**Six-axis collaborative robot arm, 14 kg**

**Who needs it and why**
- Small factories that load machines and stack boxes beside people, without fences.
- They buy from dealers, who install and repair on site. A dealer's technician must be able to exchange one joint with hand tools.

**What it must do**
- Payload 14 kg at a reach of 1,420 mm, shoulder axis to tool axis.
- Speed at least 135°/s at base and shoulder, 200°/s at the elbow, 240°/s at the wrist.
- Travel at least 300° either way; elbow 145°.
- Repeatability ±0.05 mm.
- Sense contact and stop. Hold its pose without power, and let a trapped person be freed by hand.
- Show its state at the tool, visible from all round.

**Limits**
- At most 50 kg: two people lift it.
- Splash and dust to IP54.
- No cable outside the arm.

**What it must fit**
- Floor plate: four M8 on a 170 mm circle; two 8 mm dowels on the same circle, 195° apart, the first midway between two bolts.
- Tool face: ISO 9409-1-50-4-M6.
- Tool sockets: three M8 connectors, two with 8 pins and one with 6, giving 24 V and signals.
- Our control box: 48 V, 40 A peak, CAN FD and two stop lines, in one cable with an M23 plug.

**Volume, cost and our shop**
- 500 a year.
- Factory cost up to 12,000 dollars; tooling up to 300,000 dollars for the whole arm.
- We are a robot builder with machining and assembly. Two arms leave the hall each working day, so sections must be built and tested separately.

---

## What 14 kg at 1,420 mm asks of each joint

The load case is the arm held out level to its rated reach. The payload alone loads the shoulder with 14 × 9.81 × 1.42 = 195 Nm. The arm's own weight adds about 190 Nm by my mass estimate, so J2 must hold about 385 Nm. At the elbow the lever is 0.69 m: 95 Nm plus about 60 Nm. At J4 the tool face can stand √(151² + 143²) = 208 mm off the axis: 29 Nm plus about 7 Nm.

J1 stands upright and only accelerates. With about 50 kg m² at full reach, 281 Nm gives 5.6 rad/s², and 155°/s is reached in half a second.

## Six joints from three sizes

| Choice | Taken | Alternative | Why it loses |
|---|---|---|---|
| Joint sizes | Ø150, Ø120, Ø92 | One size throughout | 6 × 9.9 kg = 59 kg before any link |
| Wrist | Three equal joints, each offset | Three axes in line | Different bodies and nested drives, each with its own tooling |
| Reducer | Strain wave | Planetary with 3 arcmin play | 1,420 × 0.00087 = 1.2 mm at the tool |
| Shoulder gear | Size 32, Ø142 | Size 40, Ø170 | Barrel grows to about Ø178; two joints gain about 13 kg, 55 kg in all |
| Upper arm | Turned tube with bonded ends | One casting | Another die for 500 pieces a year |

The links follow from the reach: 730 mm upper arm, 539 mm forearm and 151 mm wrist offset make 1,420 mm. The forearm runs 177 mm beside the upper arm, which leaves 177 − 60 − 46 = 71 mm between the two tubes when the elbow folds.

Each joint is a tee: the barrel holds the drive, and output and neck join it to its two neighbours.

## Gear, motor and brake

| | J1, J2 | J3 | J4 to J6 |
|---|---|---|---|
| Static need, worst joint | 385 Nm | 155 Nm | 36 Nm |
| Gear, rated (limit for mean torque) / peak | 281 / 484 Nm | 140 / 204 Nm | 51 / 70 Nm |
| Output turns at 1 in | 161 | 101 | 101 |
| Motor torque at gear peak, 70% efficiency | 4.3 of 6 Nm | 2.9 of 3 Nm | 0.99 of 1 Nm |
| Motor speed at 155, 230, 270°/s | 4,160 rpm | 3,870 rpm | 4,550 rpm |
| Brake, at the joint | 644 Nm | 242 Nm | 71 Nm |

J2 and J3 work between rated and peak at full load and reach. That stays open until you answer the question under payload: the larger gear breaks the mass limit, and a fourth joint size breaks into the tooling money. A large joint at the elbow would add 4.2 kg there and 30 Nm at J2. The controller limits the mean torque over a cycle.

At top speed the large motor's back-EMF is 0.12 × 436 × √(2/3) = 43 V, under the 48 V supply. J2 lifting its full load at full speed draws 385 × 2.7 / 0.7 / 48 = 31 A. J3 would add about 19 A, so the control box has to share out its 40 A.

A crossed roller bearing in each gear carries the link. The hollow motor shaft runs in two deep-groove bearings. The spring-applied brake closes when power fails, and a lever under the cap frees it.

## Knowing the angle and feeling contact

A tube pressed into the output flange runs back through the motor shaft and turns a 20-bit code ring. One count is 2π × 1,420 / 2²⁰ = 0.0085 mm at the tool. Two read heads face each other across the ring, so its run-out cancels. A third head reads the motor. Motor current and the difference between the two angles reveal contact.

## A joint that a dealer can undo

A bolted flange with its heads outside would widen the arm. Instead, a spigot enters a socket with 0.05 mm of play, lands on its floor with an O-ring, is clocked by a dowel and is held by radial countersunk screws under a rubber band: 32 M4, 16 M4 or 16 M3.

At gear peak, bending asks 2 × 484 / (32 × 0.067) = 451 N of friction from each large-joint screw. At 4 kN preload and 0.15 friction it gives 600 N. The elbow needs 490 of 600 N and the wrist 224 of 345 N. This ignores the help of the socket's floor, but some preload goes into closing the play, so these joints get a load test.

## Links: stiffness decides

The Ø120 tube with a 4 mm wall sees about 15 MPa at its bored ends under 484 Nm (section modulus 31,500 mm³). Sag matters more: the payload bends it by 137 × (1,420³ − 690³) / (3 × 69,000 × 2.45 × 10⁶) = 0.7 mm at the tool. Half the wall would nearly double that.

Pins in keyways set the elbow parallel to the shoulder while the laps cure. The forearm bends through 90° and changes from Ø120 to Ø92, which a tube can't do simply.

## Where the tooling money goes

The large and wrist housings and caps repeat within the arm, so they earn dies. The elbow's and the base get dies too, since neither can be turned from tube as the upper arm can. A milled large housing would start as a block of about 181 × 150 × 176 mm, or 13 kg. The forearm's long curved hollow suits a sand mould at 500 a year.

| Pieces | Material | Process and what it asks |
|---|---|---|
| Housings | A356 | Gravity die cast round one core; seats milled from three sides |
| Caps | A380 | Die cast; 2.5 mm wall, drafted boss |
| Base | A356 | Gravity die cast; hollow opens down, bolt pockets open up |
| Forearm | A356 | Sand cast round a core; 4.5 mm wall, ends milled |
| Arm tube, flare, end | 6061-T6 | Turned from tube |
| Output flanges | 7075-T6 | Turned, drilled |
| Motor shafts | 42CrMo4 | Turned, seats ground |
| Seal sleeves | 100Cr6 | Turned, hardened, ground |
| Cable tubes | Stainless 304 | Tube with skimmed ends |
| Rear plates, drive carriers | 6061-T6 | Turned, milled |
| Tool body and flange | 6061-T6 | Turned, milled, anodised |
| Closure | 5052-H32 | Laser cut, tapped |
| Bands; strips | NBR; ABS | Moulded |
| Slide rings; cable bushes | Acetal | Laser cut; turned |
| Light ring | Polycarbonate | Turned |
| Gasket; heat pads | NBR; silicone | Die cut |
| Circuit boards | FR4 | Etched, reflowed |

Gears, motors, brakes, encoders, bearings, seals, connectors, screws and the printed label are bought.

## Leads through turning joints

Three leads go through every joint: plus, minus and a cable with the bus and both stop lines. They plug into each joint's drive board and continue from a second set of sockets. In the wrist the bundle is 9.0 mm across and passes a 9.6 mm bush; so does the largest plug, 8.3 mm over its corners.

A grommet grips the leads at one side of the joint, and a clip, the tool's board or the base's connector holds them beyond it. Between the two they lie loose, in a loop or, at the elbow, along the forearm. Either stop line cuts the supply of gate drivers and brakes without software, while encoders and gripper keep their power.

## Building and repairing

1. Build each joint on the bench: stator, shaft, rear plate, gear, output flange, brake, encoders and drive board. Run it alone. Two arms a day take twelve joints; the bench time for that isn't worked out yet.
2. Close the base and stick the label on the upper arm, then add J1, J2, upper arm, J3, forearm and J4 to J6, threading the leads at each join.
3. Fit the tool end, plug in and close the caps.
4. Stretch the bands over the screws, then test and calibrate.

To exchange a joint, the technician opens the caps, unplugs the leads, frees them from grommets and clips, moves the bands aside and undoes the radial screws. The arm is calibrated afterwards.

## Check against the brief

- **Payload and reach:** 1,420 mm met. 14 kg is held there only for a limited time, because J2 and J3 exceed rated torque. Without a time limit J2 holds about (281 − 190) / (9.81 × 1.42) = 6.5 kg at full reach, or 14 kg to roughly 1,040 mm; J3 holds 14 kg to about 620 mm from the elbow. Those are the gears' limits; whether the motors stay cool enough at such torque in their closed housings has still to be worked out. These sums put the load's centre at the tool face; 100 mm further out, J4 needs about 46 of its 51 Nm. The bearing in J1's gear sees about 390 Nm of tilting at rest and 490 Nm at J2's peak of 484 Nm, still to be cleared with its maker. Is 14 kg at full reach for part of each cycle enough for you, or may the arm weigh 42 + 6.5 + 4.2 = 53 kg or more, with a size 40 gear at J2 and a large joint at the elbow?
- **Speed:** 155, 230 and 270°/s by ratio and voltage; under load to be tested. Raising 14 kg from level, J2 has only about 100 Nm to spare and needs up to 1.4 s to reach top speed.
- **Travel:** met, ±360° and ±165°. The elbow folds fully only with the wrist turned clear, and above a floor the upper arm can't swing right round. There are no hard stops; the controller limits travel.
- **Repeatability, contact sensing, IP54:** to be tested.
- **Holding without power:** met; brake torque exceeds the static need at every joint.
- **Freeing a person by hand:** missed without a tool, because a cap with two screws must come off before the brake's lever can be reached. Before release, every brake's lever must be workable by hand from outside, yet guarded against a chance knock. The sealed way through each cap, and the force and travel that the lever needs, have still to be worked out; the model doesn't have this yet, and its levers sit under the screwed caps. With J2's or J3's brake off, the gear alone lets the arm drop, so a label on the upper arm, on the side of both caps, tells helpers to hold it up first. A test with 14 kg must show that they can.
- **Mass:** met, 42 kg by estimate.
- **Floor, tool face, tool sockets, supply:** met, the 40 A only if the control box shares out the current. At 484 Nm a floor bolt sees 2 × 484 / (4 × 0.085) = 2.8 kN.
- **State display:** met, 24 lamps behind a ring at the tool.
- **No outside cable:** met.
- **Joint exchange:** to be tried with a dealer.
- **Factory cost and tooling:** not costed, so neither 12,000 nor 300,000 dollars is shown to be kept. Bought parts, castings and dies must be quoted before release. Shared joints, the turned upper arm and the sand-cast forearm help with both limits.

Two more weak spots: the leads twist in the hollow shafts and will wear on a joint that often makes full turns, so a twisting test must give their life, and from it the interval for changing them, before release; and the lower half of the large housing's neck collar is hard to feed, so the first casting is cut open there.

design.py (build123d, millimetres) builds the pieces and their assembly, and ends with product, the parts list, where each made piece names the folder of its shop programs. Its other words: bodies: what moves as one, the first standing still; joins: how the copies of a body hold; cables: drawn only; order: each copy with the way it comes from, and how far; show: about six seconds of the product at work; stands: false if it is held, hung or bolted down; mounted: what a wall, door or bench holds; yearly: how many are made in a year; spec: the ratings, loads, sizes and flows of such a product; tools: tool points with their payload. Part 1 of 3:

FILE: design.py
"""Six-axis collaborative arm: 14 kg payload, 1420 mm reach, 42 kg.

Six joint modules in three sizes. In a module's own frame z runs along the barrel from the output to the cap,
x along the neck, and the origin lies where the two axes cross, in the plane of the cap's seam.
"""

import functools
import math
from collections import defaultdict, namedtuple

from build123d import *


# Axes
SHOULDER_HEIGHT = 207
UPPER_ARM = 730
FOREARM = 539
FOREARM_OFFSET = 177
TOOL_REACH = 143
POSE = (153, 65.2, 123, 123, 91, 0)  # J1 to J6
HOME = (90, 0, 0, 180, 180, 0)  # the arm stands upright, and the index marks meet
TRAVEL = (360, 360, 165, 360, 360, 360)

# Fits and small features
LEAD = 0.5  # lead-in chamfer
EDGE = 0.3  # broken edge
SLIP, SPIGOT_SLIP = 0.04, 0.05  # off a pilot's and off a spigot's diameter
CLOSE = 0.01  # play on the diameter of the small seats that centre a wave generator, a bearing or a code ring
CLOCKING = 0.1  # play of the dowel that clocks a rear plate; its pilot alone centres it
BOND, CLOSE_BOND = 0.1, 0.02  # off a bonded seat's diameter, and on a bonded bearing's
PRESS = 0.04  # on the diameter of a pressed tube or sleeve
TIGHT, RUBBER_TIGHT = 0.01, 0.3  # on the diameter of a bearing's seat (m5), and of a seal or grommet
PITCH = {2: 0.4, 2.5: 0.45, 3: 0.5, 4: 0.7, 5: 0.8, 6: 1, 8: 1}  # M8 x 1 is the thread of the tool ports
CLEAR = {2: 2.4, 2.5: 2.9, 3: 3.4, 4: 4.5, 5: 5.5, 8: 9}
HEAD = {2: 3.8, 2.5: 4.5, 3: 5.5, 4: 7, 5: 8.5}  # ISO 4762
COUNTERBORE = {3: 6, 4: 7.5, 5: 9}
SUNK_HEAD = 2.24  # ISO 10642, times the thread's diameter
SUNK_BY = 0.2

# The joint between two modules: spigot, socket, O-ring, dowel and a ring of screws under a band
BAND_SEAT = 3  # below the barrel's radius
BAND_SUNK = 0.5
BAND_GRIP = 0.8  # its bore is moulded so much under the seat's radius
TURNING_GAP = 1.4
SLIDE_RING = 1
CORD, CORD_STEP, CORD_ROOM = 1.5, 2, 1.15  # O-ring and its rebate
DOWEL_LENGTH, DOWEL_OUT = 8, 3

# Cap, in barrel radii
CAP_SLANT = 21
CAP_TOP = (-0.35, 1.48)
CAP_CROWN = 10
CAP_INSET = 0.2  # mm inside the housing
CAP_LEAN = 0.15
CAP_RISE = [(-1.3, 2.5), (-0.4, 2.42), (0.05, 2.12), (0.39, 1.78), (0.62, 1.48), (0.84, 1.2)]  # x, height of the arch there
CAP_WALL = 2.5
CAP_PULL = 12  # the die opens so many degrees toward the back
CAP_BOSS_D, CAP_BOSS_FLOOR, CAP_WELL_D = 13.5, 4, 8
CAP_PAD = 12  # degrees wide, behind the back screw
SEAM = 1
FOAM_W, FOAM_H, FOAM_LAND = 2.5, 1.5, 4  # the cap's seal, half as high again as the seam
SCREW_SEAL = (4.5, 7, 1)  # bonded seal under an M4 head
STRIP_WALL, STRIP_DRAFT = 1.5, 1
MARK_D, MARK_LENGTH, THROAT_MARK = 1, 5, 3.5  # index marks; those inside a bend are shorter
LUG_W, LUG_H = 10, 8
CHEEK_T, CHEEK_TOE, CHEEK_TIP = 9, 4, 3  # the webs that tie the neck's collar to the barrel
WELL_OVER_GEAR = 3  # keeps a wall between the cables and the gear's grease

# Inside every module
BEARING_W, THIN_BEARING_W = 7, 4  # 68 and 67 series
BEARINGS = {  # bore, outside, width, grams
    6808: (40, 52, BEARING_W, 33), 6807: (35, 47, BEARING_W, 29), 6806: (30, 42, BEARING_W, 24), 6805: (25, 37, BEARING_W, 22), 6804: (20, 32, BEARING_W, 18),
    6705: (25, 32, THIN_BEARING_W, 7), 6704: (20, 27, THIN_BEARING_W, 6), 6701: (12, 18, THIN_BEARING_W, 3)}
PILOT, SHOULDER = 2, 1.75
SPRING_H, SPRING_PRESS, SPRING_W, SPRING_T, WAVES = 2, 0.4, 3.4, 0.45, 4
OUTER_BOLTS, INNER_BOLTS = 12, 16  # of a hat-type gear
BRAKE_SEAT, DECK = 8.5, 9.5  # heights on the rear plate
CODE_RING_H, CODE_GAP = 4, 0.6
READ_HEAD = (7, 18, 4)
READ_SCREWS = 12
SET_SCREW = (2.5, 3)  # holds a code ring
CARRIER_T, HEAT_PAD, BOARD = 5, 0.5, 1.6
LEG_SCREW_AT, LEG_DOWEL_AT, LEG_SUNK = 33, 57, 4  # degrees, degrees, depth
NOTCH_R = 3
RELEASE_LEVER = (8, 10, 2)  # of a brake
GROMMET_RIM, FLANGE_WEB = 0.8, 4
BUSH_T, BUSH_PROUD, BUSH_PRESS = 2, 0.2, 0.1  # keeps the leads off the flange's edge
BARB, BARB_LIP, BARB_PLAY = 0.25, 0.8, 0.05  # the bush catches behind a lip of its seat
CLIP_T, CLIP_EAR = 10, 3
BUS_D, SIGNAL_D, THIN_D = 3, 1.6, 1.2  # cables
BEND = 3.2  # a cable's least radius, in diameters
VOLTS, SUPPLY_AMPS = 48, 40

# The three leads of the harness: socket, place in the bundle (in power leads' diameters), finish
STRANDS = [("plus", 1.3, "red rubber"), ("minus", 0.2, "black rubber"), ("bus", -1.1, "#7a3fa0 rubber")]

# Each lead of the harness has a plug of its own, which passes the narrowest cable tube.
Plug = namedtuple("Plug", "name ways pitch width depth socket mated amps")
PLUS, MINUS = (Plug(pole, 1, 0, width, depth, 5, 8, SUPPLY_AMPS) for pole, width, depth in (("Plus", 8, 5.5), ("Minus", 7.5, 6)))
HEAVY_MOTOR, LIGHT_MOTOR = Plug("Heavy motor", 3, 5, 18, 8, 9, 13, 40), Plug("Light motor", 3, 3.5, 13, 6, 6, 9, 12)
PAIR, BUS, SENSOR, SIGNAL = (Plug(use, n, 1.25, 1.25 * n + 3.25, 4.25, 4.05, 7.3, 1) for use, n in (("Pair", 2), ("Bus", 5), ("Sensor", 6), ("Signal", 8)))  # JST GH


class Drive:
    """The electronics under a cap: one size for J1 to J3, one for the wrist"""

    def __init__(d, k):
        d.name = ("Arm", "Wrist")[k]
        d.amps = (36, 10)[k]  # r.m.s. in a phase at the gear's peak torque
        d.chain_amps = (SUPPLY_AMPS, 32)[k]  # peak through the first board of its size, for itself and all beyond it
        d.r, d.hole_r, d.screw_r = ((46, 9, 41), (35, 7, 31))[k]
        d.foot_r, d.room_r, d.window = ((45, 37.5, 32), (34.6, 27.5, 26))[k]  # of the carrier
        d.notch_w, d.notch_y = ((26, 38), (24, 28))[k]
        d.output_ring_r, d.motor_ring_r = ((23, 33), (16, 24.5))[k]
        d.output_track, d.motor_track = ((20, 29), (13.5, 21))[k]
        d.power_d, d.phase_d = ((3.4, 2.6), (2.6, 1.5))[k]  # PTFE over 4 and 2.5 mm2, and over 2.5 and 0.75 mm2
        d.clip_y = (-16, -13)[k]
        d.motor_plug = (HEAVY_MOTOR, LIGHT_MOTOR)[k]
        row, tube, neck = d.notch_y - 6, (-24, -21)[k], (18, 13)[k]
        d.sockets = {  # plug, x, y, turn
            "tube plus": (PLUS, tube, 8.5, 90),
            "tube minus": (MINUS, tube, 0, 90),
            "tube bus": (BUS, tube, -9.5, 90),
            "neck plus": (PLUS, neck, 2, 90),
            "neck minus": (MINUS, neck, -6.5, 90),
            "neck bus": (BUS, neck - 4, -14, 0),
            "motor": (d.motor_plug, 0, (28, 21)[k], 0),
            "thermistor": (PAIR, *((29, 18), (20, 14.5))[k], 0),
            "output encoders": (SENSOR, -10, -row, 0),
            "brake": (PAIR, 0, -row, 0),
            "motor encoder": (SENSOR, 10, -row, 0),
        }


ARM_DRIVE, WRIST_DRIVE = Drive(0), Drive(1)


class Size:
    """One size of joint module: large (J1, J2), elbow (J3) or wrist (J4 to J6)."""

    def __init__(s, k):
        s.name = ("Large", "Elbow", "Wrist")[k]
        s.r = (75, 60, 46)[k]
        s.barrel = (104, 100, 80)[k]
        s.neck = (94, 75, 61)[k]
        s.band = (13, 12, 10)[k]
        s.strip_h, s.strip_end = ((7, 11), (6, 7), (4.5, 3))[k]
        s.cap_edge = (9.5, 8.5, 8)[k]
        s.cap_screw_x = (77.5, 59.5, 46.5)[k]
        s.speed = (155, 230, 270)[k]

        s.spigot_d = (134, 104, 78)[k]
        s.floor_d, s.floor_t = ((110, 9), (84, 8), (60, 7))[k]
        s.link_m, s.link_length, s.link_count = ((4, 12, 32), (4, 12, 16), (3, 10, 16))[k]
        s.screw_ring = (5.7, 5.5, 4.5)[k]  # over a socket's floor
        s.dowel_d, s.dowel_r = ((4, 61), (4, 46.5), (3, 34))[k]

        s.gear, s.ratio = ((32, 160), (25, 100), (17, 100))[k]  # hat-type strain-wave unit
        s.rated, s.peak = ((281, 484), (140, 204), (51, 70))[k]
        s.gear_d, s.gear_h, s.brim = ((142, 45, 3), (110, 37.5, 2.5), (80, 29, 2))[k]
        s.spline_d, s.spline_h = ((110, 20), (85, 15), (60, 12))[k]
        s.cam_d, s.race_d = ((80, 116), (62, 90), (43, 64))[k]
        s.outer_circle, s.inner_circle = ((132, 100), (102, 77), (74, 54))[k]
        s.gear_m, s.gear_length, s.gear_sunk = ((5, 35, 5.5), (4, 30, 4.5), (3, 25, 3.5))[k]
        s.cam_m, s.cam_length, s.cam_count, s.cam_circle = ((3, 10, 6, 34), (3, 10, 6, 29), (2.5, 8, 4, 20))[k]
        s.cam_web = (4, 4, 3)[k]
        s.hub_d, s.hub_seal_d, s.hub_seal_w = ((32, 42, 5), (28, 37, 4), (18, 26, 4))[k]
        s.sleeve_bore = (29, 25, 15.6)[k]
        s.output_seal_w, s.shaft_seal_w = ((12, 6), (10, 6), (8, 5))[k]

        s.motor_peak, s.torque_per_amp, s.brake_torque = ((6, 0.12, 4), (3, 0.12, 2.4), (1, 0.1, 0.7))[k]
        s.stator_d, s.stack, s.rotor_d = ((115, 30, 68), (85, 25, 52), (60, 20, 37))[k]  # the front bearing goes in through the stator
        s.motor_floor = (-43, -45, -36)[k]
        s.front_d, s.rear_d, s.ring_d, s.shaft_bore = ((40, 35, 32, 28), (35, 30, 27, 23), (25, 20, 18, 15))[k]
        s.front_bearing, s.rear_bearing, s.tube_bearing = ((6808, 6807, 6705), (6807, 6806, 6704), (6805, 6804, 6701))[k]
        s.clip_groove, s.clip_w, s.clip_t = ((39, 2.3, 1.5), (34, 2.3, 1.5), (24.2, 1.75, 1.2))[k]  # SW snap ring
        s.tube_d, s.tube_bore = ((26, 22), (21, 18), (13, 10))[k]
        s.plate_t = (14, 12, 11)[k]
        s.plate_m, s.plate_length, s.plate_circle = ((5, 20, 130), (4, 16, 100), (3, 16, 77))[k]
        s.lead_r = (48, 36, 25.5)[k]
        s.brake_d, s.brake_h, s.brake_circle, s.brake_length = ((74, 24, 66, 25), (68, 18, 60, 20), (54, 15, 46, 16))[k]
        s.leg, s.leg_screw = ((38, 45), (33, 40), (28, 35))[k]
        s.loop_depth = (42, None, 32)[k]  # of the harness in the well, behind a neck that turns
        s.drive = (ARM_DRIVE, ARM_DRIVE, WRIST_DRIVE)[k]
        s.tube_lead_d = (ARM_DRIVE, WRIST_DRIVE, WRIST_DRIVE)[k].power_d  # the elbow's tube feeds only the wrist
        s.grams = {part: g[k] for part, g in dict(
            flexspline=(260, 125, 50), outer=(800, 400, 160), inner=(620, 300, 110), spline=(610, 290, 100), cam=(420, 190, 70),
            stator=(1250, 600, 250), rotor=(400, 190, 70), brake=(480, 290, 140), disc=(60, 40, 20),
            spring=(1.6, 1.4, 1.1), clip=(3.4, 3, 1.3)).items()}

        s.spline_bore = s.cam_d + 1.6
        s.seat_r, s.collar = s.r - BAND_SEAT, s.neck - s.floor_t
        s.output = -s.barrel - s.band  # face of the output flange
        s.gear_seat = -s.barrel + s.gear_h
        s.shaft_front = -s.barrel + s.spline_h + 2
        s.stack_from, s.front_bearing_at = s.motor_floor + 6, s.motor_floor - BEARING_W
        s.cam_seat_d, s.groove_w = s.front_d - CLOSE, s.clip_t + 0.1
        s.front_seat_d, s.rear_seat_d = BEARINGS[s.front_bearing][1], BEARINGS[s.rear_bearing][1]
        s.rotor_seat_d, s.brake_seat_d, s.flats = s.front_d + 1, s.rear_d - 0.5, s.ring_d + 0.3
        s.tube_seat_d, s.stator_seat_d, s.bearing_seat_d = BEARINGS[s.tube_bearing][0], s.stator_d + BOND, s.front_seat_d + CLOSE_BOND
        s.spigot_r, s.o_ring_d = (s.spigot_d - SPIGOT_SLIP) / 2, s.spigot_d - 2 * CORD_STEP
        s.hub_end = -s.barrel + s.hub_seal_w + 4
        s.bush_at, s.bush_d, s.tube_at = s.output + FLANGE_WEB, s.tube_bore + 2 * BUSH_T, s.output + FLANGE_WEB + 2 * BUSH_T
        s.barb_at, s.barb_groove_d = s.bush_at + BARB_LIP + BARB_PLAY, s.bush_d + 2 * (BARB + BARB_PLAY)
        s.ceiling = DECK + s.leg  # underside of the carrier's plate
        s.ring_top = s.ceiling - READ_HEAD[2] - CODE_GAP
        s.shaft_rear = s.ring_top - CODE_RING_H - 1
        s.board = s.ceiling + CARRIER_T + HEAT_PAD
        s.lug_x, s.lug_top = s.cap_screw_x - LUG_W / 2, s.r - 11
        s.plate_flat, s.drop = s.lug_x - 3, s.lug_x + 4  # the harness drops past the rear plate's flat
        s.cheek_x, s.cheek_y = 0.6 * s.r, s.seat_r - CHEEK_T
        s.cheek_h = math.sqrt(s.seat_r ** 2 - (s.cheek_y + CHEEK_TIP) ** 2)
        s.back_screw = s.plate_t - 4.5
        s.seals = {"output": (s.spline_d, s.gear_d, s.output_seal_w), "shaft": (s.front_d, s.front_seat_d, s.shaft_seal_w), "hub": (s.hub_d, s.hub_seal_d, s.hub_seal_w)}


LARGE, ELBOW, WRIST = SIZES = Size(0), Size(1), Size(2)

# Base
FOOT_R, RIM_H = 95, 26
BASE_H = SHOULDER_HEIGHT + LARGE.output
POCKET_AT, POCKET_R, POCKET_FLOOR = 50, 10, 24
BOLT_CIRCLE, FOOT_DOWEL_D = 170, 8
FOOT_DOWELS = (0, 195)  # degrees: the foot seats one way round only
BASE_WALL, BASE_DECK, BASE_DRAFT = 7, 77, 2
BASE_OPENING, GASKET_SEAT_D, GASKET_SEAT_H = 96, 104, 1.6
CLOSURE_R, CLOSURE_T, CLOSURE_CIRCLE, CLOSURE_TURN, CLOSURE_GASKET = 64.5, 4, 116, 30, 2
INLET_D, INLET_HOLE, INLET_FLANGE, INLET_CIRCLE = 20, 20.4, 35, 40  # angled M23 panel connector
INLET_Y, INLET_DROP, INLET_REACH = 26, 25, 44
WINDOW_W, WINDOW_H, WINDOW_R = 56, 44, 10  # in the back of the foot, for the cable's plug and the fingers that lock it
BASE_LOOP, BASE_LOOP_Z = 31, 84  # of the harness

# Upper arm, measured from the floor of the shoulder's socket
ARM_R, ARM_WALL = ELBOW.r, 4
ARM_LENGTH = UPPER_ARM - LARGE.neck - ELBOW.neck
FLARE_END = 92
FLARE_BORE, LAP_D, LAP = 104, 114, 35
KEY_D, KEY_AT, KEY_OUT = 4, 10, 1.4  # a pin in each lap, which sets J3 parallel to J2
KEYWAY_W, KEYWAY_LENGTH, KEYWAY_DEPTH = 4.02, 14, 1.6
SEAM_D, SEAM_DEPTH = 1, 0.3
FIXED_GAP = 0.1
LABEL = (60, 60, 0.25)  # length, degrees round the tube, thickness

# Forearm
BEND_RUN = 105  # length of the round back of the elbow
BEND_WIDTH = (60, 59.7, 59, 58, 56.5, 54.7, 52.7, 50.7, 49)
FOREARM_RUN = [(86, 66, 47.5), (97, 87, 46.5), (114, 110, 46), *((x, x, WRIST.r) for x in (138, 170, 210, 260, 320, 390))]  # x inside, x outside, half width
CREASE = 0.7
FOREARM_WALL, FOREARM_MOUTH, FOREARM_COLLAR = 4.5, 53, 16

# Tool end, in the frame of J6
TOOL_R = 45.5
LIGHT_FROM, LIGHT_W, LIGHT_WALL = -95, 4, 1.2
TOOL_JOINT = LIGHT_FROM - LIGHT_W
LIGHT_PLAY, TOOL_PILOT = 0.1, 3
TOOL_BOSS_R, TOOL_ROOM_D, TOOL_ROOM_END, TOOL_PASS_D = 40.7, 66, -129, 24
BOSS_D, BOSS_H, RECESS_D, TOOL_CIRCLE, TOOL_PIN_D = 63, 6, 31.5, 50, 6  # ISO 9409-1-50-4-M6
DIMPLE_D = 12
RIM_CIRCLE, RIM_ANGLES = 76, (50, 80, 150)
RIM_DOWEL_AT = 60  # degrees
FLAT_X, FLAT_FROM = -39, -103
PORT_Z, PORT_PITCH = -120, 12.5  # M8 x 1 ports, IEC 61076-2-104
PORT_HEX, PORT_NOSE, PORT_STUD = 3, 5.5, 9
PORT_INSERT_D = 5.6
PORT_MOUTH, PORT_PIN = 5.5, (0.6, 4)  # depth that a cordset's socket enters, and the pins that stand in it
TETHER = (5, 7.5)  # eyelet, from its port
LAMPS, LAMP_BOARD = 24, 1
LAMP_TURN = 10  # takes the lamps' lead between the screws
TOOL_BOARD_R, TOOL_BOARD_HOLE_R, TOOL_BOARD_CIRCLE = 31, 7, 53
TOOL_SOCKETS = {
    "plus": (PLUS, -9, -18, 90), "minus": (MINUS, -2.75, -21, 90), "bus": (BUS, 4, -24, 90), "lamps": (PAIR, 0, 14, 0),
    "port 1": (SIGNAL, -16, 13.5, 90), "port 3": (SENSOR, -17, 0, 90), "port 2": (SIGNAL, -16, -13.5, 90)}
TOOL_LOOP = (22, 4, 21)  # far corner of the harness over the tool board

DOWN = (Align.CENTER, Align.CENTER, Align.MAX)
UP = (Align.CENTER, Align.CENTER, Align.MIN)
FLIP = Rot(180, 0, 0)

# A set of like holes. Each place has its z pointing out of the hole; thread: (size, length); sink: diameter; bore: (diameter, depth).
Holes = namedtuple("Holes", "name places d depth thread sink bore reamed through", defaults=(None, None, None, False, False))


def tapped(name, places, m, length, through=False):
    """Threaded holes; blind ones are drilled three pitches deeper than the thread."""
    return Holes(name, places, round(m - PITCH[m], 2), length if through else length + 3 * PITCH[m], thread=(m, length), through=through)


def circle(d, count, z, start=0):
    return [Rot(0, 0, start + 360 * k / count) * Pos(d / 2, 0, z) for k in range(count)]


def below(places):
    return [p * FLIP for p in places]


def radial(s, r):
    """Places of the screws that join two modules, in the frame of the socket's floor."""
    return [p * Rot(0, 90, 0) for p in circle(2 * r, s.link_count, s.screw_ring, 180 / s.link_count)]


def neck_of(s):
    """The frame of the socket in a housing's neck."""
    return Pos(s.neck, 0, 0) * Rot(0, 90, 0)


def drill(*sets):
    """Cuts sets of holes into the part that is being built."""
    for h in sets:
        with Locations(*h.places):
            if h.sink:
                with Locations((0, 0, SUNK_BY)):
                    Cone(1, h.sink / 2 + SUNK_BY, h.sink / 2 + SUNK_BY - 1, align=DOWN, mode=Mode.SUBTRACT)
            if not (h.thread and h.through):
                Cylinder(h.d / 2, h.depth, align=DOWN, mode=Mode.SUBTRACT)
            if h.thread:
                Cylinder(h.thread[0] / 2, h.thread[1], align=DOWN, mode=Mode.SUBTRACT)
            if h.bore:
                Cylinder(h.bore[0] / 2, h.bore[1], align=DOWN, mode=Mode.SUBTRACT)


def chamfered(corners):
    """A closed outline from corners (r, z) or (r, z, chamfer)."""
    points = []
    for before, (r, z, *cut), after in zip(corners[-1:] + corners[:-1], corners, corners[1:] + corners[:1]):
        for other in (before, after) if cut else ():
            share = cut[0] / math.dist((r, z), other[:2])
            points.append((r + (other[0] - r) * share, z + (other[1] - z) * share))
        points += [] if cut else [(r, z)]
    return points


def section(corners):
    """Half the section of a round piece."""
    with BuildSketch(Plane.XZ) as half:
        with BuildLine():
            Polyline(*chamfered(corners), close=True)
        make_face()
    return half.sketch


def ring(inside, outside, z0, z1, edge=EDGE):
    return section([(inside / 2, z0, edge), (outside / 2, z0, edge), (outside / 2, z1, edge), (inside / 2, z1, edge)])


def spigot(s, z=0):
    """Corners of a spigot's nose with its O-ring rebate, from the inside out."""
    return [(s.spigot_d / 2 - CORD_STEP, z), (s.spigot_d / 2 - CORD_STEP, z + CORD_ROOM), (s.spigot_r, z + CORD_ROOM, EDGE)]


def socket(s, z=0):
    """Corners of a socket's wall, from its floor over the mouth to the foot of the band's seat."""
    mouth = z + s.band - TURNING_GAP
    return [(s.spigot_d / 2, z), (s.spigot_d / 2, mouth, LEAD), (s.seat_r, mouth), (s.seat_r, z)]


def spigot_holes(s, frame=Location()):
    reach = s.spigot_d / 2 - (s.seat_r - SUNK_BY - s.link_length)
    return [tapped("link screws", [frame * p for p in radial(s, s.spigot_d / 2)], s.link_m, math.ceil(reach + 1.5 * PITCH[s.link_m])),
            Holes("dowel", [frame * Pos(s.dowel_r, 0, 0) * FLIP], s.dowel_d, DOWEL_LENGTH - DOWEL_OUT, reamed=True)]


def socket_holes(s, frame=Location(), dowel_depth=DOWEL_OUT + 1):
    head = SUNK_HEAD * s.link_m + 2 * SUNK_BY
    wall = s.seat_r - s.spigot_d / 2
    return [Holes("link screws", [frame * p for p in radial(s, s.seat_r)], CLEAR[s.link_m], wall + 0.2, sink=head, through=True),
            Holes("dowel", [frame * Pos(s.dowel_r, 0, 0)], s.dowel_d + 0.05, dowel_depth, reamed=True)]


def through(rows, x):
    """The height at x of a smooth curve through rows (x, height) that is level at both ends."""
    x = min(max(x, rows[0][0]), rows[-1][0])
    rates = [(b[1] - a[1]) / (b[0] - a[0]) for a, b in zip(rows, rows[1:])]
    slopes = [0, *(2 * p * q / (p + q) for p, q in zip(rates, rates[1:])), 0]
    k = max(i for i in range(len(rates)) if rows[i][0] <= x)
    h = rows[k + 1][0] - rows[k][0]
    t = (x - rows[k][0]) / h
    return (1 + 2 * t) * (1 - t) ** 2 * rows[k][1] + t * t * (3 - 2 * t) * rows[k + 1][1] + t * (1 - t) * h * ((1 - t) * slopes[k] - t * slopes[k + 1])


# ---------------------------------------------------------------- skin

def cap_sections(s, wall):
    """Slanted sections of a cap: an arch that rises from the round neck, closed at the back by the barrel."""
    neck = s.neck / s.r
    rise = [*CAP_RISE, (neck, 1)]

    def fullness(x, y, z):
        return math.hypot(min(x + CAP_LEAN * max(z, 0) ** 2, 0), y, z / through(rise, x), max(x - neck - 0.05, 0) ** 2)

    def beyond(x, y, z, step=1e-4):
        f = fullness(x, y, z)
        steep = math.hypot(fullness(x + step, y, z) - f, fullness(x, y + step, z) - f, fullness(x, y, z + step) - f) / step
        return f + steep * wall / s.r > 1

    along, up = (Vector(v).rotate(Axis.Y, -CAP_SLANT) for v in ((1, 0, 0), (0, 0, 1)))
    first, last = Vector(0.3, 0, -0.42), Vector(CAP_TOP[0], 0, CAP_TOP[1]) + up * 0.04
    sections = []
    for k in range(17):
        centre, half = first + (last - first) * (k / 16), []
        for turn in map(math.radians, range(180, -1, -6)):
            way, near, far = along * 1.25 * math.cos(turn) + Vector(0, math.sin(turn), 0), 0, 2
            while far - near > 1e-5:
                mid = (near + far) / 2
                near, far = (near, mid) if beyond(*(c + w * mid for c, w in zip(centre, way))) else (mid, far)
            half.append((centre + way * near) * (s.r - CAP_INSET))
        points, across = half + [Vector(p.X, -p.Y, p.Z) for p in half[-2::-1]], Vector(0, half[1].Y, 0)
        sections.append(Face(Wire([Edge.make_spline(points, [across, across], parameters=list(range(len(points))), scale=False)])))
    return sections


@functools.cache
def cap_body(s, wall=0):
    """A cap's outside, or with a wall the room in it; both run on past the rim."""
    top = Plane((CAP_TOP[0] * s.r, 0, CAP_TOP[1] * s.r), x_dir=(0, 1, 0), z_dir=Vector(0, 0, 1).rotate(Axis.Y, -CAP_SLANT))
    with BuildPart() as body:
        loft(cap_sections(s, wall))
        with Locations(top.offset(-CAP_CROWN * s.r)):
            Sphere(CAP_CROWN * s.r - wall, rotation=(90, 0, 0), mode=Mode.INTERSECT)
        fillet(body.faces().filter_by(GeomType.SPHERE)[0].edges(), s.cap_edge - wall)
        if wall:
            height = s.r / 2
            with BuildSketch(Plane((s.cap_screw_x, 0, s.lug_top))):
                Circle(CAP_BOSS_D / 2)
            with BuildSketch(Plane((s.cap_screw_x - height * math.tan(math.radians(CAP_PULL)), 0, s.lug_top + height))):
                Circle(CAP_BOSS_D / 2 + height * math.tan(math.radians(3)))
            loft(mode=Mode.SUBTRACT)
            pad = [(s.seat_r, -1), (s.seat_r + 1, -1), (s.seat_r + 1, s.back_screw + 11), (s.seat_r, s.back_screw + 4)]  # bears on the rear plate
            revolve(Rot(0, 0, 180 - CAP_PAD / 2) * section(pad), Axis.Z, CAP_PAD, mode=Mode.SUBTRACT)
    return body.part


def seal_room(s):
    """The seam's width between a cap and the neck's collar"""
    with BuildPart() as room:
        with BuildSketch(Plane.YZ.offset(s.neck - FOAM_LAND)):
            Circle(s.seat_r + SEAM)
        extrude(amount=2 * FOAM_LAND)
    return room.part


@functools.cache
def tee_body(s):
    """A housing's outside: barrel and neck, blended like the inside of a pipe bend."""
    bend = Plane.XY.offset(-s.neck)
    with BuildPart() as body:
        with BuildSketch(bend):
            Circle(s.r)
        extrude(amount=s.neck - s.barrel)
        with BuildSketch(bend):
            Circle(s.r)
            split(bisect_by=Plane.YZ, keep=Keep.BOTTOM)
        extrude(amount=s.neck)
        with BuildSketch(bend):
            Circle(s.r)
            split(bisect_by=Plane.YZ, keep=Keep.TOP)
        revolve(axis=Axis((s.neck, 0, -s.neck), (0, 1, 0)), revolution_arc=90)
        with BuildSketch(Plane.XZ):
            with BuildLine():
                Polyline((0, -s.neck), (0, 0), (s.neck, 0))
                RadiusArc((0, -s.neck), (s.neck, 0), s.neck)
            make_face()
        extrude(amount=s.r, both=True)
    return body.part


def horseshoe(outside, inside, end, z=0):
    """An outline that follows the back of a barrel and runs straight on to x = end."""
    with BuildSketch(Plane.XY.offset(z)) as shoe:
        with BuildLine():
            ThreePointArc((0, outside), (-outside, 0), (0, -outside))
            Polyline((0, -outside), (end, -outside), (end, -inside), (0, -inside))
            ThreePointArc((0, -inside), (-inside, 0), (0, inside))
            Polyline((0, inside), (end, inside), (end, outside), (0, outside))
        make_face()
    return shoe.sketch


def forearm_sections(wall):
    """Sections fanned round the elbow and on along the tube. The outer half stands proud of the inner by the crease."""
    top, inside, outside = ELBOW.output, WRIST.r - FOREARM_OFFSET, -WRIST.r - FOREARM_OFFSET
    end = FOREARM - WRIST.neck - (WRIST.band - TURNING_GAP + FIXED_GAP)
    rows = []
    for k, width in enumerate(BEND_WIDTH):
        turn = math.pi / 2 * k / (len(BEND_WIDTH) - 1)
        run, drop = 1 - math.cos(turn), math.sin(turn)
        rows.append(((ELBOW.r + (top - inside) * run, 0, top - (top - inside) * drop), (BEND_RUN * run - ELBOW.r, 0, top - (top - outside) * drop), width))
    rows += [((a, 0, inside), (b, 0, outside), width) for a, b, width in [*FOREARM_RUN, (end, end, WRIST.r)]]
    sections, step = [], math.pi / 12
    for a, b, width in rows:
        centre, way, arcs = (Vector(a) + Vector(b)) / 2, (Vector(a) - Vector(b)).normalized(), []
        for side in (1, -1):
            u, v = way * side * (math.dist(a, b) / 2 - wall - CREASE), Vector(0, width - wall - CREASE * (side > 0), 0)
            points = [centre + way * side * CREASE + u * math.sin(k * step) + v * math.cos(k * step) for k in range(13)]
            arcs.append(Edge.make_spline(points, [u * step, -u * step], parameters=list(range(13)), scale=False))
        sections.append(Face(Wire([arcs[0], Edge.make_line(arcs[0] @ 1, arcs[1] @ 1), arcs[1], Edge.make_line(arcs[1] @ 0, arcs[0] @ 0)])))
    return sections


@functools.cache
def forearm_body(wall=0):
    """The forearm's outside, or with a wall the room between its two end collars."""
    with BuildPart() as body:
        loft(forearm_sections(wall))
        if wall:
            split(bisect_by=Plane.XY.offset(ELBOW.output - ELBOW.floor_t), keep=Keep.BOTTOM)
            split(bisect_by=Plane.YZ.offset(FOREARM - WRIST.neck - FOREARM_COLLAR), keep=Keep.BOTTOM)
    return body.part


# ---------------------------------------------------------------- pieces of a joint module

def housing_bore(s):
    """Corners of the seats for gear, shaft seal, front bearing and stator"""
    seat, lip, relief = s.front_seat_d / 2, s.front_seat_d / 2 - 2, s.race_d / 2
    seal, bearing, stator = s.gear_seat + 1 + s.shaft_seal_w, s.front_bearing_at, s.stator_seat_d / 2
    return [(0, -s.barrel), (s.gear_d / 2 + LEAD, -s.barrel), (s.gear_d / 2, LEAD - s.barrel), (s.gear_d / 2, s.gear_seat), (relief, s.gear_seat),
            (relief, s.gear_seat + 1), (seat, s.gear_seat + 1, LEAD), (seat, seal), (lip, seal), (lip, bearing),
            (s.bearing_seat_d / 2, bearing), (s.bearing_seat_d / 2, s.motor_floor, LEAD),
            (stator - 1.5, s.motor_floor), (stator - 1.5, s.stack_from), (stator, s.stack_from), (stator, -LEAD), (stator + LEAD, 0), (0, 0)]


def outer_bolts(s, z):
    return circle(s.outer_circle, OUTER_BOLTS, z, 180 / OUTER_BOLTS)


def inner_bolts(s, z):
    """They pass between the radial screws of the output flange."""
    return circle(s.inner_circle, INNER_BOLTS, z, max(180 / s.link_count - 180 / INNER_BOLTS, 0))


def plate_dowel(s, z):
    return Pos(0, -s.plate_circle / 2, z)


def housing_holes(s):
    return [tapped("gear screws", below(outer_bolts(s, s.gear_seat)), s.gear_m, s.gear_length - (s.gear_h - s.spline_h - 1) + 1.5 * PITCH[s.gear_m]),
            tapped("rear plate screws", circle(s.plate_circle, 4, 0, 45), s.plate_m, s.plate_length - (s.plate_t - s.plate_m - 0.5) + 1.5 * PITCH[s.plate_m]),
            Holes("rear plate's dowel", [plate_dowel(s, 0)], 3, DOWEL_LENGTH - DOWEL_OUT, reamed=True),
            tapped("cap screw", [Pos(s.cap_screw_x, 0, s.lug_top)], 4, LUG_H, through=True),
            *socket_holes(s, neck_of(s))]


def cable_well(s):
    """The room between motor and neck, and the way out through the socket's floor"""
    with BuildPart() as well:
        with BuildSketch(Plane.YZ.offset(s.cheek_x)):
            Circle(s.r - 6)
            Rectangle(2 * s.cheek_y, 2 * s.r, mode=Mode.INTERSECT)
        extrude(amount=s.collar - s.cheek_x)
        Cylinder(s.seat_r, 2 * s.r, mode=Mode.SUBTRACT)
        split(bisect_by=Plane.XY.offset(s.gear_seat + WELL_OVER_GEAR), keep=Keep.TOP)
        with Locations((s.lug_x - 1, 0, 0)):
            Box(s.collar - s.lug_x + 1, s.r, 16, align=(Align.MIN, Align.CENTER, Align.CENTER))
        with BuildSketch(Plane.YZ.offset(s.collar)):
            Circle(s.floor_d / 2)
        extrude(amount=s.floor_t + s.band)
    return well.part


def cap_lug(s):
    with BuildPart() as lug:
        with BuildSketch(Plane.XY.offset(s.lug_top)):
            with Locations((s.cap_screw_x, 0)):
                Circle(LUG_W / 2)
                Rectangle(s.collar - s.cap_screw_x + 1, LUG_W, align=(Align.MIN, Align.CENTER))
        extrude(amount=-LUG_H)
    return lug.part


def cheeks(s):
    """Two webs that rise from the cap's face to the upper half of the neck's collar"""
    with BuildPart() as webs:
        with BuildSketch(Plane.YZ.offset(s.cheek_x)):
            Circle(s.seat_r)
            Rectangle(2 * s.cheek_y, 2 * s.r, mode=Mode.SUBTRACT)
        extrude(amount=s.collar - s.cheek_x)
        with BuildSketch(Plane.XZ):
            Polygon((s.cheek_x, 0), (s.collar, 0), (s.collar, s.cheek_h), (s.cheek_x, CHEEK_TOE), align=None)
        extrude(amount=s.r, both=True, mode=Mode.INTERSECT)
    return webs.part


def index_marks(s):
    """Marks behind and before the barrel, and in the throat of the neck; each place has its z pointing out of the mark."""
    return [Holes("index marks", below(circle(2 * s.r + 0.2, 2, -s.barrel)), MARK_D, MARK_LENGTH),
            Holes("index mark", [neck_of(s) * Pos(s.r + 0.1, 0, 0)], MARK_D, THROAT_MARK)]


def make_housing(s):
    with BuildPart() as housing:
        add(tee_body(s))
        with BuildSketch(Plane.YZ.offset(s.collar)):
            Circle(s.seat_r)
        extrude(amount=s.floor_t)
        add(cable_well(s), mode=Mode.SUBTRACT)
        add(cap_lug(s))
        add(cheeks(s))
        add(strip_rebate(s), mode=Mode.SUBTRACT)
        revolve(neck_of(s) * section(socket(s)), Axis.X)
        revolve(section(housing_bore(s)), Axis.Z, mode=Mode.SUBTRACT)
        drill(*housing_holes(s), *index_marks(s))
    return housing.part


def cap_holes(s):
    head, mouth = SUNK_HEAD * 3 + 2 * (SUNK_BY + 0.5), s.r + 12
    return [Holes("neck screw", [Pos(s.cap_screw_x, 0, mouth)], CLEAR[4], mouth - s.lug_top + 0.5, bore=(CAP_WELL_D, mouth - s.lug_top - CAP_BOSS_FLOOR), through=True),
            Holes("back screw", [Pos(-s.r - 0.5, 0, s.back_screw) * Rot(0, -90, 45)], CLEAR[3], CAP_WALL + 1.5, sink=head, through=True)]


def make_cap(s):
    with BuildPart() as cap:
        add(cap_body(s))
        with Locations((s.neck, 0, SEAM)):
            Box(4 * s.r, 4 * s.r, 4 * s.r, align=(Align.MAX, Align.CENTER, Align.MIN), mode=Mode.INTERSECT)
        add(cap_body(s, CAP_WALL), mode=Mode.SUBTRACT)
        add(seal_room(s), mode=Mode.SUBTRACT)
        drill(*cap_holes(s))
    return cap.part


def strip_end(s):
    return Plane((s.strip_end, 0, 0), z_dir=(1, 0, -0.6))


def strip_rebate(s):
    with BuildPart() as rebate:
        extrude(horseshoe(s.r + 1, s.r - STRIP_WALL, s.strip_end), s.strip_h, dir=(0, 0, -1))
        split(bisect_by=strip_end(s), keep=Keep.BOTTOM)
    return rebate.part


def make_strip(s):
    draft = s.strip_h * math.tan(math.radians(STRIP_DRAFT))
    with BuildPart() as strip:
        loft([horseshoe(s.r, s.r - STRIP_WALL, s.strip_end + 1), horseshoe(s.r - draft, s.r - STRIP_WALL + draft, s.strip_end + 1, -s.strip_h)], ruled=True)
        split(bisect_by=strip_end(s), keep=Keep.BOTTOM)
    return strip.part


def band_outline(s):
    top, inside, outside = s.band - TURNING_GAP, s.seat_r - BAND_GRIP, s.r - BAND_SUNK
    return [(inside, 0, LEAD), (outside, 0, EDGE), (outside, top, EDGE), (inside, top, LEAD)]


def make_band(s):
    with BuildPart() as band:
        revolve(section(band_outline(s)), Axis.Z)
    return band.part


def slide_ring_radii(s):
    return s.spigot_d / 2 + 0.3, s.r - EDGE


def make_slide_ring(s):
    with BuildPart() as slider:
        with BuildSketch():
            Circle(slide_ring_radii(s)[1])
            Circle(slide_ring_radii(s)[0], mode=Mode.SUBTRACT)
        extrude(amount=SLIDE_RING)
    return slider.part


def output_flange_outline(s, grooved=True):
    """Spigot, pilot for the circular spline, hub for the seal's sleeve, and seats for cable tube and bush"""
    pilot, dish, hub = (s.spline_bore - SLIP) / 2, s.inner_circle / 2 - 7, (s.sleeve_bore + PRESS) / 2
    groove, lip, floor = s.barb_groove_d / 2, s.bush_at + BARB_LIP, s.bush_at + BUSH_T
    seat = [(groove, floor), (groove, lip), (s.bush_d / 2, lip)] if grooved else [(s.bush_d / 2, floor)]
    return [(dish, s.output, LEAD), *spigot(s, s.output), (s.spigot_r, -s.barrel, LEAD), (pilot, -s.barrel), (pilot, 1.5 - s.barrel, EDGE),
            (hub, 1.5 - s.barrel), (hub, s.hub_end, EDGE), (s.tube_seat_d / 2, s.hub_end, EDGE), (s.tube_seat_d / 2, s.tube_at),
            (s.tube_bore / 2, s.tube_at), (s.tube_bore / 2, floor), *seat, (s.bush_d / 2, s.bush_at, EDGE), (dish, s.bush_at)]


def output_flange_holes(s):
    return [Holes("gear screws", below(inner_bolts(s, s.output)), CLEAR[s.gear_m], s.band, bore=(COUNTERBORE[s.gear_m], s.gear_sunk), through=True),
            *spigot_holes(s, Pos(0, 0, s.output))]


def make_output_flange(s):
    with BuildPart() as flange:
        revolve(section(output_flange_outline(s)), Axis.Z)
        drill(*output_flange_holes(s))
    return flange.part


def seal_sleeve_outline(s, grinding=0):
    """The hard track of the seal that turns with the motor"""
    inside, outside, foot = (s.sleeve_bore - grinding) / 2, (s.hub_d + grinding) / 2, 1.5 - s.barrel
    return [(inside, foot, LEAD), (outside, foot), (outside, s.hub_end, 0.6), (inside, s.hub_end)]


def make_seal_sleeve(s):
    with BuildPart() as sleeve:
        revolve(section(seal_sleeve_outline(s)), Axis.Z)
    return sleeve.part


def cable_bush_outline(s):
    """The twisting leads slide on it where they leave the joint"""
    inside, outside, barb, end = s.tube_bore / 2 - BUSH_PROUD, (s.bush_d + BUSH_PRESS) / 2, s.bush_d / 2 + BARB, s.bush_at + BUSH_T
    return [(inside, s.bush_at, 1), (outside, s.bush_at), (outside, s.barb_at), (barb, s.barb_at), (barb, end - LEAD), (barb - EDGE, end), (inside, end, BUSH_PROUD)]


def make_cable_bush(s):
    with BuildPart() as bush:
        revolve(section(cable_bush_outline(s)), Axis.Z)
    return bush.part


def cable_tube_outline(s):
    """One end is pressed in the output flange, the other carries the code ring and a bearing"""
    inside, front, rear, outside = s.tube_bore / 2, (s.tube_seat_d + PRESS) / 2, (s.tube_seat_d + TIGHT) / 2, s.tube_d / 2
    start, collar, shoulder, end = s.tube_at, s.hub_end + 1, s.ring_top - CODE_RING_H, s.ceiling + THIN_BEARING_W
    return [(inside, start, 0.2), (front, start, EDGE), (front, collar), (outside, collar), (outside, shoulder), (rear, shoulder), (rear, end, EDGE), (inside, end, EDGE)]


def make_cable_tube(s):
    with BuildPart() as tube:
        revolve(section(cable_tube_outline(s)), Axis.Z)
    return tube.part


def motor_shaft_outline(s, grinding=0):
    """Seats for cam, seal and front bearing, rotor, rear bearing, brake hub and code ring"""
    front, rotor, rear, brake, code = (d / 2 for d in (s.front_d + TIGHT + grinding, s.rotor_seat_d - BOND / 2, s.rear_d + TIGHT + grinding, s.brake_seat_d - SLIP, s.ring_d - CLOSE + grinding))
    front_shoulder, rear_shoulder = s.front_d / 2 + SHOULDER, s.rear_d / 2 + SHOULDER
    return [(s.shaft_bore / 2, s.shaft_front, EDGE), (front, s.shaft_front, 0.8), (front, s.motor_floor), (front_shoulder, s.motor_floor), (front_shoulder, s.stack_from),
            (rotor, s.stack_from), (rotor, -PILOT - 2, EDGE), (rear_shoulder, -PILOT - 2), (rear_shoulder, -PILOT), (rear, -PILOT), (rear, BRAKE_SEAT - 2), (brake, BRAKE_SEAT - 1),
            (brake, s.shaft_rear - CODE_RING_H), (code, s.shaft_rear - CODE_RING_H), (code, s.shaft_rear, EDGE), (s.shaft_bore / 2, s.shaft_rear, EDGE)]


def motor_shaft_holes(s):
    return [tapped("cam screws", below(circle(s.cam_circle, s.cam_count, s.shaft_front)), s.cam_m, s.cam_length - s.cam_web + 1)]


def make_motor_shaft(s):
    with BuildPart() as shaft:
        revolve(section(motor_shaft_outline(s)), Axis.Z)
        with BuildSketch(Plane.XZ):  # slip seat for cam and seal, and the snap ring's groove
            for d, length in ((s.cam_seat_d, s.barrel), (s.clip_groove, s.groove_w)):
                with Locations((d / 2, s.front_bearing_at)):
                    Rectangle(2, length, align=(Align.MIN, Align.MAX))
        revolve(axis=Axis.Z, mode=Mode.SUBTRACT)
        drill(*motor_shaft_holes(s))
        with Locations(*circle(s.flats, 2, BRAKE_SEAT + 1)):  # two flats drive the brake's hub
            Box(5, s.rear_d, s.leg, align=(Align.MIN, Align.CENTER, Align.MIN), mode=Mode.SUBTRACT)
    return shaft.part


def rear_plate_outline(s):
    """Pilot in the stator's bore, seats for rear bearing, brake and drive carrier, and a rim that centres the cap"""
    pilot, seat, lip, spring = (s.stator_seat_d - SLIP) / 2, (s.rear_seat_d + CLOSE) / 2, s.rear_d / 2 + 3.5, BEARING_W - PILOT + SPRING_H
    return [(seat, -PILOT, LEAD), (pilot, -PILOT, EDGE), (pilot, 0), (s.seat_r, 0, EDGE), (s.seat_r, s.plate_t, 1), (s.drive.foot_r, s.plate_t, EDGE), (s.drive.foot_r, DECK),
            (s.brake_d / 2 + 0.05, DECK, EDGE), (s.brake_d / 2 + 0.05, BRAKE_SEAT), (lip, BRAKE_SEAT), (lip, spring), (seat, spring)]


def leg_screws(d, z):
    return circle(2 * d.screw_r, 4, z, LEG_SCREW_AT)


def leg_dowel(d, z):
    return Rot(0, 0, LEG_DOWEL_AT) * Pos(d.screw_r, 0, z)


def clip_screw(s):
    return Pos(s.plate_flat, 0, DECK / 2) * Rot(0, 90, 0)


def plug_slot(s):
    """Length and width of the slot through which the motor's plug comes up"""
    return s.drive.motor_plug.width + 3, s.drive.motor_plug.depth + 1


def rear_plate_holes(s):
    return [Holes("housing screws", circle(s.plate_circle, 4, s.plate_t, 45), CLEAR[s.plate_m], s.plate_t, bore=(COUNTERBORE[s.plate_m], s.plate_m + 0.5), through=True),
            Holes("housing's dowel", [plate_dowel(s, s.plate_t)], 3 + CLOCKING, s.plate_t, reamed=True, through=True),
            tapped("brake screws", circle(s.brake_circle, 3, BRAKE_SEAT), 3, BRAKE_SEAT + PILOT, through=True),
            tapped("carrier screws", leg_screws(s.drive, DECK), 3, 7),
            Holes("carrier's dowel", [leg_dowel(s.drive, DECK)], 3, DOWEL_LENGTH - DOWEL_OUT, reamed=True),
            tapped("clip screw", [clip_screw(s)], 3, 6),
            tapped("cap screw", [Pos(-s.seat_r, 0, s.back_screw) * Rot(0, -90, 0)], 3, 6)]

def make_rear_plate(s):
    with BuildPart() as plate:
        revolve(section(rear_plate_outline(s)), Axis.Z)
        split(bisect_by=Plane.YZ.offset(s.plate_flat), keep=Keep.BOTTOM)  # passes the lug, and lets the cables down
        with BuildSketch():
            with Locations((0, s.lead_r)):
                SlotOverall(*plug_slot(s))
        extrude(amount=s.plate_t, both=True, mode=Mode.SUBTRACT)
        drill(*rear_plate_holes(s))
    return plate.part


def notches(d):
    """The ways down for the leads of motor, brake and encoders"""
    with BuildSketch() as pair:
        with Locations(*circle(2 * d.notch_y, 2, 0, 90)):
            RectangleRounded(d.r, d.notch_w, NOTCH_R, align=(Align.MIN, Align.CENTER))
    return pair.sketch


def board_screws(d, z):
    return circle(2 * d.screw_r, 4, z, 45)


def drive_outline(d):
    """A notched disc with a hole for the harness"""
    with BuildSketch() as disc:
        Circle(d.r)
        add(notches(d), mode=Mode.SUBTRACT)
        Circle(d.hole_r, mode=Mode.SUBTRACT)
        with Locations(*board_screws(d, 0)):
            Circle(CLEAR[3] / 2, mode=Mode.SUBTRACT)
    return disc.sketch


def read_heads(d, z):
    """Two heads face each other across the output's ring, so that its run-out cancels; the third reads the motor's ring."""
    return [*circle(2 * d.output_track, 2, z), *circle(2 * d.motor_track, 1, z, -90)]


def head_screws(d, z):
    return [p * Pos(0, side * READ_SCREWS / 2, 0) for p in read_heads(d, z) for side in (1, -1)]


def carrier_outline(s):
    """A cup over the brake, with a pilot in the rear plate and a seat for the cable tube's bearing"""
    d, top, foot = s.drive, s.ceiling + CARRIER_T, s.drive.foot_r - SLIP / 2
    seat, floor = (BEARINGS[s.tube_bearing][1] + CLOSE) / 2, s.ceiling + THIN_BEARING_W + 0.2
    return [(d.room_r, DECK, EDGE), (foot, DECK, LEAD), (foot, s.plate_t + 1), (d.r, s.plate_t + 1), (d.r, top, EDGE),
            (seat - 0.8, top), (seat - 0.8, floor), (seat, floor), (seat, s.ceiling, EDGE), (d.room_r, s.ceiling)]


def carrier_holes(s):
    d, top = s.drive, s.ceiling + CARRIER_T
    return [Holes("leg screws", leg_screws(d, top), CLEAR[3], top - DECK, bore=(COUNTERBORE[3], LEG_SUNK), through=True),
            tapped("board screws", board_screws(d, top), 3, 7),
            tapped("read heads", head_screws(d, top), 2, CARRIER_T, through=True),
            Holes("dowel", [leg_dowel(d, DECK) * FLIP], 3 + SLIP / 2, DOWEL_OUT + 1, reamed=True)]


def make_carrier(s):
    """It holds the read heads and the end of the cable tube, and its four legs lead the drive's heat into the housing."""
    with BuildPart() as carrier:
        revolve(section(carrier_outline(s)), Axis.Z)
        with BuildSketch(Plane.XY.offset(DECK)):
            Rectangle(3 * s.drive.r, s.drive.window)
            Rectangle(s.drive.window, 3 * s.drive.r)
        extrude(amount=s.leg, mode=Mode.SUBTRACT)
        extrude(notches(s.drive), s.board, dir=(0, 0, 1), mode=Mode.SUBTRACT)
        drill(*carrier_holes(s))
    return carrier.part


def make_heat_pad(d):
    with BuildPart() as pad:
        extrude(drive_outline(d), HEAT_PAD)
    return pad.part


def make_drive_board(d):
    with BuildPart() as board:
        extrude(drive_outline(d), BOARD)
    return board.part


# ---------------------------------------------------------------- base and links

BASE_SOCKET = Pos(0, 0, BASE_H) * Rot(0, 0, 45)
ELBOW_SOCKET = Pos(0, 0, ELBOW.output)
WRIST_MOUNT = Pos(FOREARM, 0, -FOREARM_OFFSET) * Rot(0, 180, 0)
TOOL_SOCKET = Pos(0, 0, WRIST.output)
BASE_SLANT = math.degrees(math.atan2(FOOT_R - LARGE.r, BASE_H - RIM_H))
WINDOW_Z = BASE_DECK - CLOSURE_T - INLET_DROP


def foot_dowels(z):
    return [Rot(0, 0, angle) * Pos(BOLT_CIRCLE / 2, 0, z) for angle in FOOT_DOWELS]


def corner_block(at, radius, z0, z1):
    """A drafted block over one quarter of the base, with a round corner toward the axis."""
    with BuildPart() as block:
        with BuildSketch(Plane.XY.offset(z0)):
            with Locations((at, at)):
                RectangleRounded(FOOT_R, FOOT_R, radius, align=(Align.MIN, Align.MIN))
        extrude(amount=z1 - z0, taper=-BASE_DRAFT * 0.75)
    return block.part


@functools.cache
def base_body():
    with BuildPart() as body:
        revolve(section([(0, 0), (FOOT_R, 0), (FOOT_R - RIM_H * math.tan(math.radians(1.2)), RIM_H), (LARGE.r, BASE_H), (0, BASE_H)]), Axis.Z)
        fillet(body.edges().filter_by_position(Axis.Z, RIM_H, RIM_H), 30)
        with PolarLocations(0, 4):
            add(corner_block(POCKET_AT, POCKET_R, POCKET_FLOOR, BASE_H + 1), mode=Mode.SUBTRACT)
    return body.part


@functools.cache
def base_room():
    """The hollow of the foot, between the bolt pockets and two dowel ribs"""
    slope, draft = (FOOT_R - LARGE.r) / (BASE_H - RIM_H), math.tan(math.radians(BASE_DRAFT))
    foot = FOOT_R - BASE_WALL
    with BuildPart() as room:
        revolve(section([(0, -5), (foot + 5 * draft, -5), (foot - RIM_H * draft, RIM_H), (foot - slope * (BASE_DECK - RIM_H) - 1, BASE_DECK), (0, BASE_DECK)]), Axis.Z)
        with PolarLocations(0, 4):
            add(corner_block(POCKET_AT - BASE_WALL + 1, POCKET_R + BASE_WALL, -6, BASE_DECK + 1), mode=Mode.SUBTRACT)
        with Locations(*foot_dowels(-6)):
            Cone(9, 9 + BASE_DECK * draft, BASE_DECK, align=UP, mode=Mode.SUBTRACT)
    return room.part


def closure_screws(z):
    return circle(CLOSURE_CIRCLE, 4, z, CLOSURE_TURN)


def inlet_screws(z):
    return circle(INLET_CIRCLE, 4, z, 45)


def base_mark():
    """The frame of J1's index mark: its z runs down the cone."""
    return Pos(0, LARGE.r + SEAM_D / 2 - SEAM_DEPTH, BASE_H) * Rot(180 + BASE_SLANT, 0, 0)


def base_holes():
    return [Holes("floor bolts, M8", below(circle(BOLT_CIRCLE, 4, 0, 45)), CLEAR[8], POCKET_FLOOR, through=True),
            Holes("floor dowels", below(foot_dowels(0)), FOOT_DOWEL_D, 10, reamed=True),
            tapped("closure screws", below(closure_screws(BASE_DECK)), 4, 7.5),
            *socket_holes(LARGE, BASE_SOCKET)]


def make_base():
    with BuildPart() as base:
        add(base_body())
        add(base_room(), mode=Mode.SUBTRACT)
        Cylinder(BASE_OPENING / 2, BASE_H, align=UP, mode=Mode.SUBTRACT)
        Cylinder(GASKET_SEAT_D / 2, BASE_DECK + GASKET_SEAT_H, align=UP, mode=Mode.SUBTRACT)
        with BuildSketch(Plane.XZ):
            with Locations((0, WINDOW_Z)):
                RectangleRounded(WINDOW_W, WINDOW_H, WINDOW_R)
        extrude(amount=-FOOT_R, mode=Mode.SUBTRACT)
        with BuildSketch(Plane(base_mark() * Rot(0, 90, 0))):  # index mark
            SlotOverall(2 * MARK_LENGTH, MARK_D)
            split(bisect_by=Plane.XZ)
        revolve(axis=Axis(base_mark()), mode=Mode.SUBTRACT)
        revolve(section(socket(LARGE, BASE_H)), Axis.Z)
        drill(*base_holes())
    return base.part


def closure_outline():
    with BuildSketch() as plate:
        Circle(CLOSURE_R)
        with Locations((0, INLET_Y)):
            Circle(INLET_HOLE / 2, mode=Mode.SUBTRACT)
        with Locations(*closure_screws(0)):
            Circle(CLEAR[4] / 2, mode=Mode.SUBTRACT)
    return plate.sketch


def closure_holes():
    return [tapped("connector screws", [Pos(0, INLET_Y, 0) * p for p in inlet_screws(CLOSURE_T)], 3, CLOSURE_T, through=True)]


def make_closure():
    with BuildPart() as closure:
        extrude(closure_outline(), CLOSURE_T)
        drill(*closure_holes())
    return closure.part


def closure_gasket_outline():
    with BuildSketch() as hoop:
        Circle(GASKET_SEAT_D / 2 - 0.2)
        Circle(BASE_OPENING / 2, mode=Mode.SUBTRACT)
    return hoop.sketch


def make_closure_gasket():
    with BuildPart() as gasket:
        extrude(closure_gasket_outline(), CLOSURE_GASKET)
    return gasket.part


FLARE_FROM = LARGE.band - TURNING_GAP + FIXED_GAP
FLARE_RUN = FLARE_END - EDGE - FLARE_FROM - 1
FLARE_RADIUS = (FLARE_RUN ** 2 + (LARGE.r - ARM_R) ** 2) / (2 * (LARGE.r - ARM_R))
TUBE_END = ARM_LENGTH - (ELBOW.band - TURNING_GAP + FIXED_GAP)


def key_place(z):
    """Where a key stands in a lap; its z points outward."""
    return Pos((LAP_D - BOND) / 2, 0, z) * Rot(0, 90, 0)


FLARE_KEY, END_KEY = key_place(FLARE_END + KEY_AT), key_place(ARM_LENGTH - TUBE_END + KEY_AT)


def lap_holes(s, key):
    return [*spigot_holes(s), Holes("key", [key], KEY_D, DOWEL_LENGTH - KEY_OUT, reamed=True, through=True)]


def flare_outline():
    """Corners of the flare, with the chord of its hollow curve."""
    lap = (LAP_D - BOND) / 2
    return [(FLARE_BORE / 2, 0, 1), *spigot(LARGE), (LARGE.spigot_r, FLARE_FROM), (LARGE.r, FLARE_FROM, EDGE), (LARGE.r, FLARE_FROM + 1),
            (ARM_R, FLARE_END - EDGE), (ARM_R - EDGE, FLARE_END), (lap, FLARE_END), (lap, FLARE_END + LAP - 1, 1), (FLARE_BORE / 2, FLARE_END + LAP - 1, 1)]


def make_flare():
    with BuildPart() as flare:
        with BuildSketch(Plane.XZ):
            Polygon(*chamfered(flare_outline()), align=None)
            with Locations((ARM_R + FLARE_RADIUS, FLARE_END - EDGE)):
                Circle(FLARE_RADIUS, mode=Mode.SUBTRACT)
        revolve(axis=Axis.Z)
        with Locations(*(p * Rot(90, 0, 0) for p in circle(2 * (ARM_R + FLARE_RADIUS), 2, FLARE_END - EDGE, 90))):  # side seams
            Torus(FLARE_RADIUS + SEAM_DEPTH - SEAM_D / 2, SEAM_D / 2, mode=Mode.SUBTRACT)
        drill(*lap_holes(LARGE, FLARE_KEY))
    return flare.part


def arm_tube_outline():
    inside, lap = ARM_R - ARM_WALL, LAP_D / 2
    return [(lap, FLARE_END, LEAD), (ARM_R, FLARE_END, EDGE), (ARM_R, TUBE_END, EDGE), (lap, TUBE_END, LEAD), (lap, TUBE_END - LAP),
            (inside, TUBE_END - LAP), (inside, FLARE_END + LAP), (lap, FLARE_END + LAP)]


KEYWAYS = (FLARE_END, TUBE_END - KEYWAY_LENGTH)  # where each begins


def make_arm_tube():
    with BuildPart() as tube:
        revolve(section(arm_tube_outline()), Axis.Z)
        with Locations(*circle(2 * (ARM_R - SEAM_DEPTH) + SEAM_D, 2, 0, 90)):  # side seams
            Cylinder(SEAM_D / 2, ARM_LENGTH, align=UP, mode=Mode.SUBTRACT)
        with Locations(*((0, 0, z) for z in KEYWAYS)):
            Box(LAP_D / 2 + KEYWAY_DEPTH, KEYWAY_W, KEYWAY_LENGTH, align=(Align.MIN, Align.CENTER, Align.MIN), mode=Mode.SUBTRACT)
    return tube.part


def arm_end_outline():
    """The spigot that carries the elbow; its inner end lands on the step in the tube"""
    lap, shoulder = (LAP_D - BOND) / 2, ARM_LENGTH - TUBE_END
    mouth = ELBOW.spigot_d / 2 - 14
    return [(mouth, 0, 1), *spigot(ELBOW), (ELBOW.spigot_r, shoulder), (lap, shoulder, EDGE), (lap, shoulder + LAP, EDGE),
            (lap - 5, shoulder + LAP, LEAD), (lap - 5, shoulder + 8), (mouth, shoulder + 1)]


def make_arm_end():
    with BuildPart() as end:
        revolve(section(arm_end_outline()), Axis.Z)
        drill(*lap_holes(ELBOW, END_KEY))
    return end.part


def forearm_holes():
    return [*socket_holes(ELBOW, ELBOW_SOCKET), *spigot_holes(WRIST, WRIST_MOUNT * neck_of(WRIST))]


FOREARM_MARK = Holes("index mark", [ELBOW_SOCKET * Pos(ELBOW.r + 0.1, 0, 0)], MARK_D, THROAT_MARK)


def make_forearm():
    wrist, shoulder = WRIST_MOUNT * neck_of(WRIST), WRIST.band - TURNING_GAP + FIXED_GAP
    with BuildPart() as forearm:
        add(forearm_body())
        revolve(section(socket(ELBOW, ELBOW.output)), Axis.Z)
        revolve(wrist * section([(0, 0), *spigot(WRIST), (WRIST.spigot_r, shoulder), (0, shoulder)]), Axis(wrist))
        add(forearm_body(FOREARM_WALL), mode=Mode.SUBTRACT)
        with Locations(ELBOW_SOCKET):
            Cylinder(ELBOW.floor_d / 2, ELBOW.floor_t + 1, align=DOWN, mode=Mode.SUBTRACT)
        with Locations(wrist):
            Cylinder(FOREARM_MOUTH / 2, FOREARM_COLLAR + 1, align=UP, mode=Mode.SUBTRACT)
        drill(*forearm_holes(), FOREARM_MARK)
    return forearm.part


# ---------------------------------------------------------------- tool end

TOOL_FACE = BOSS_H - TOOL_REACH
TOOL_DECK = TOOL_JOINT - TOOL_PILOT
TOOL_BOARD = TOOL_DECK - HEAT_PAD
LIGHT_LID = TOOL_JOINT + LIGHT_WALL
LAMP_LEADS = LIGHT_FROM - LAMP_BOARD - 0.8
LAMP_RADII = TOOL_BOSS_R + 0.2, TOOL_R - LIGHT_WALL - 0.15
PORTS = [Pos(FLAT_X, side * PORT_PITCH, PORT_Z) * Rot(0, -90, 0) * Rot(0, 0, 180 * (side < 0)) for side in (1, 0, -1)]
EYELETS = [p * Pos(*TETHER, 0) for p in PORTS[::2]]


def rim_screws(z):
    return [Rot(0, 0, 180 + side * angle) * Pos(RIM_CIRCLE / 2, 0, z) * FLIP for angle in RIM_ANGLES for side in (1, -1)]


def rim_dowel(z):
    return Rot(0, 0, RIM_DOWEL_AT) * Pos(RIM_CIRCLE / 2, 0, z)
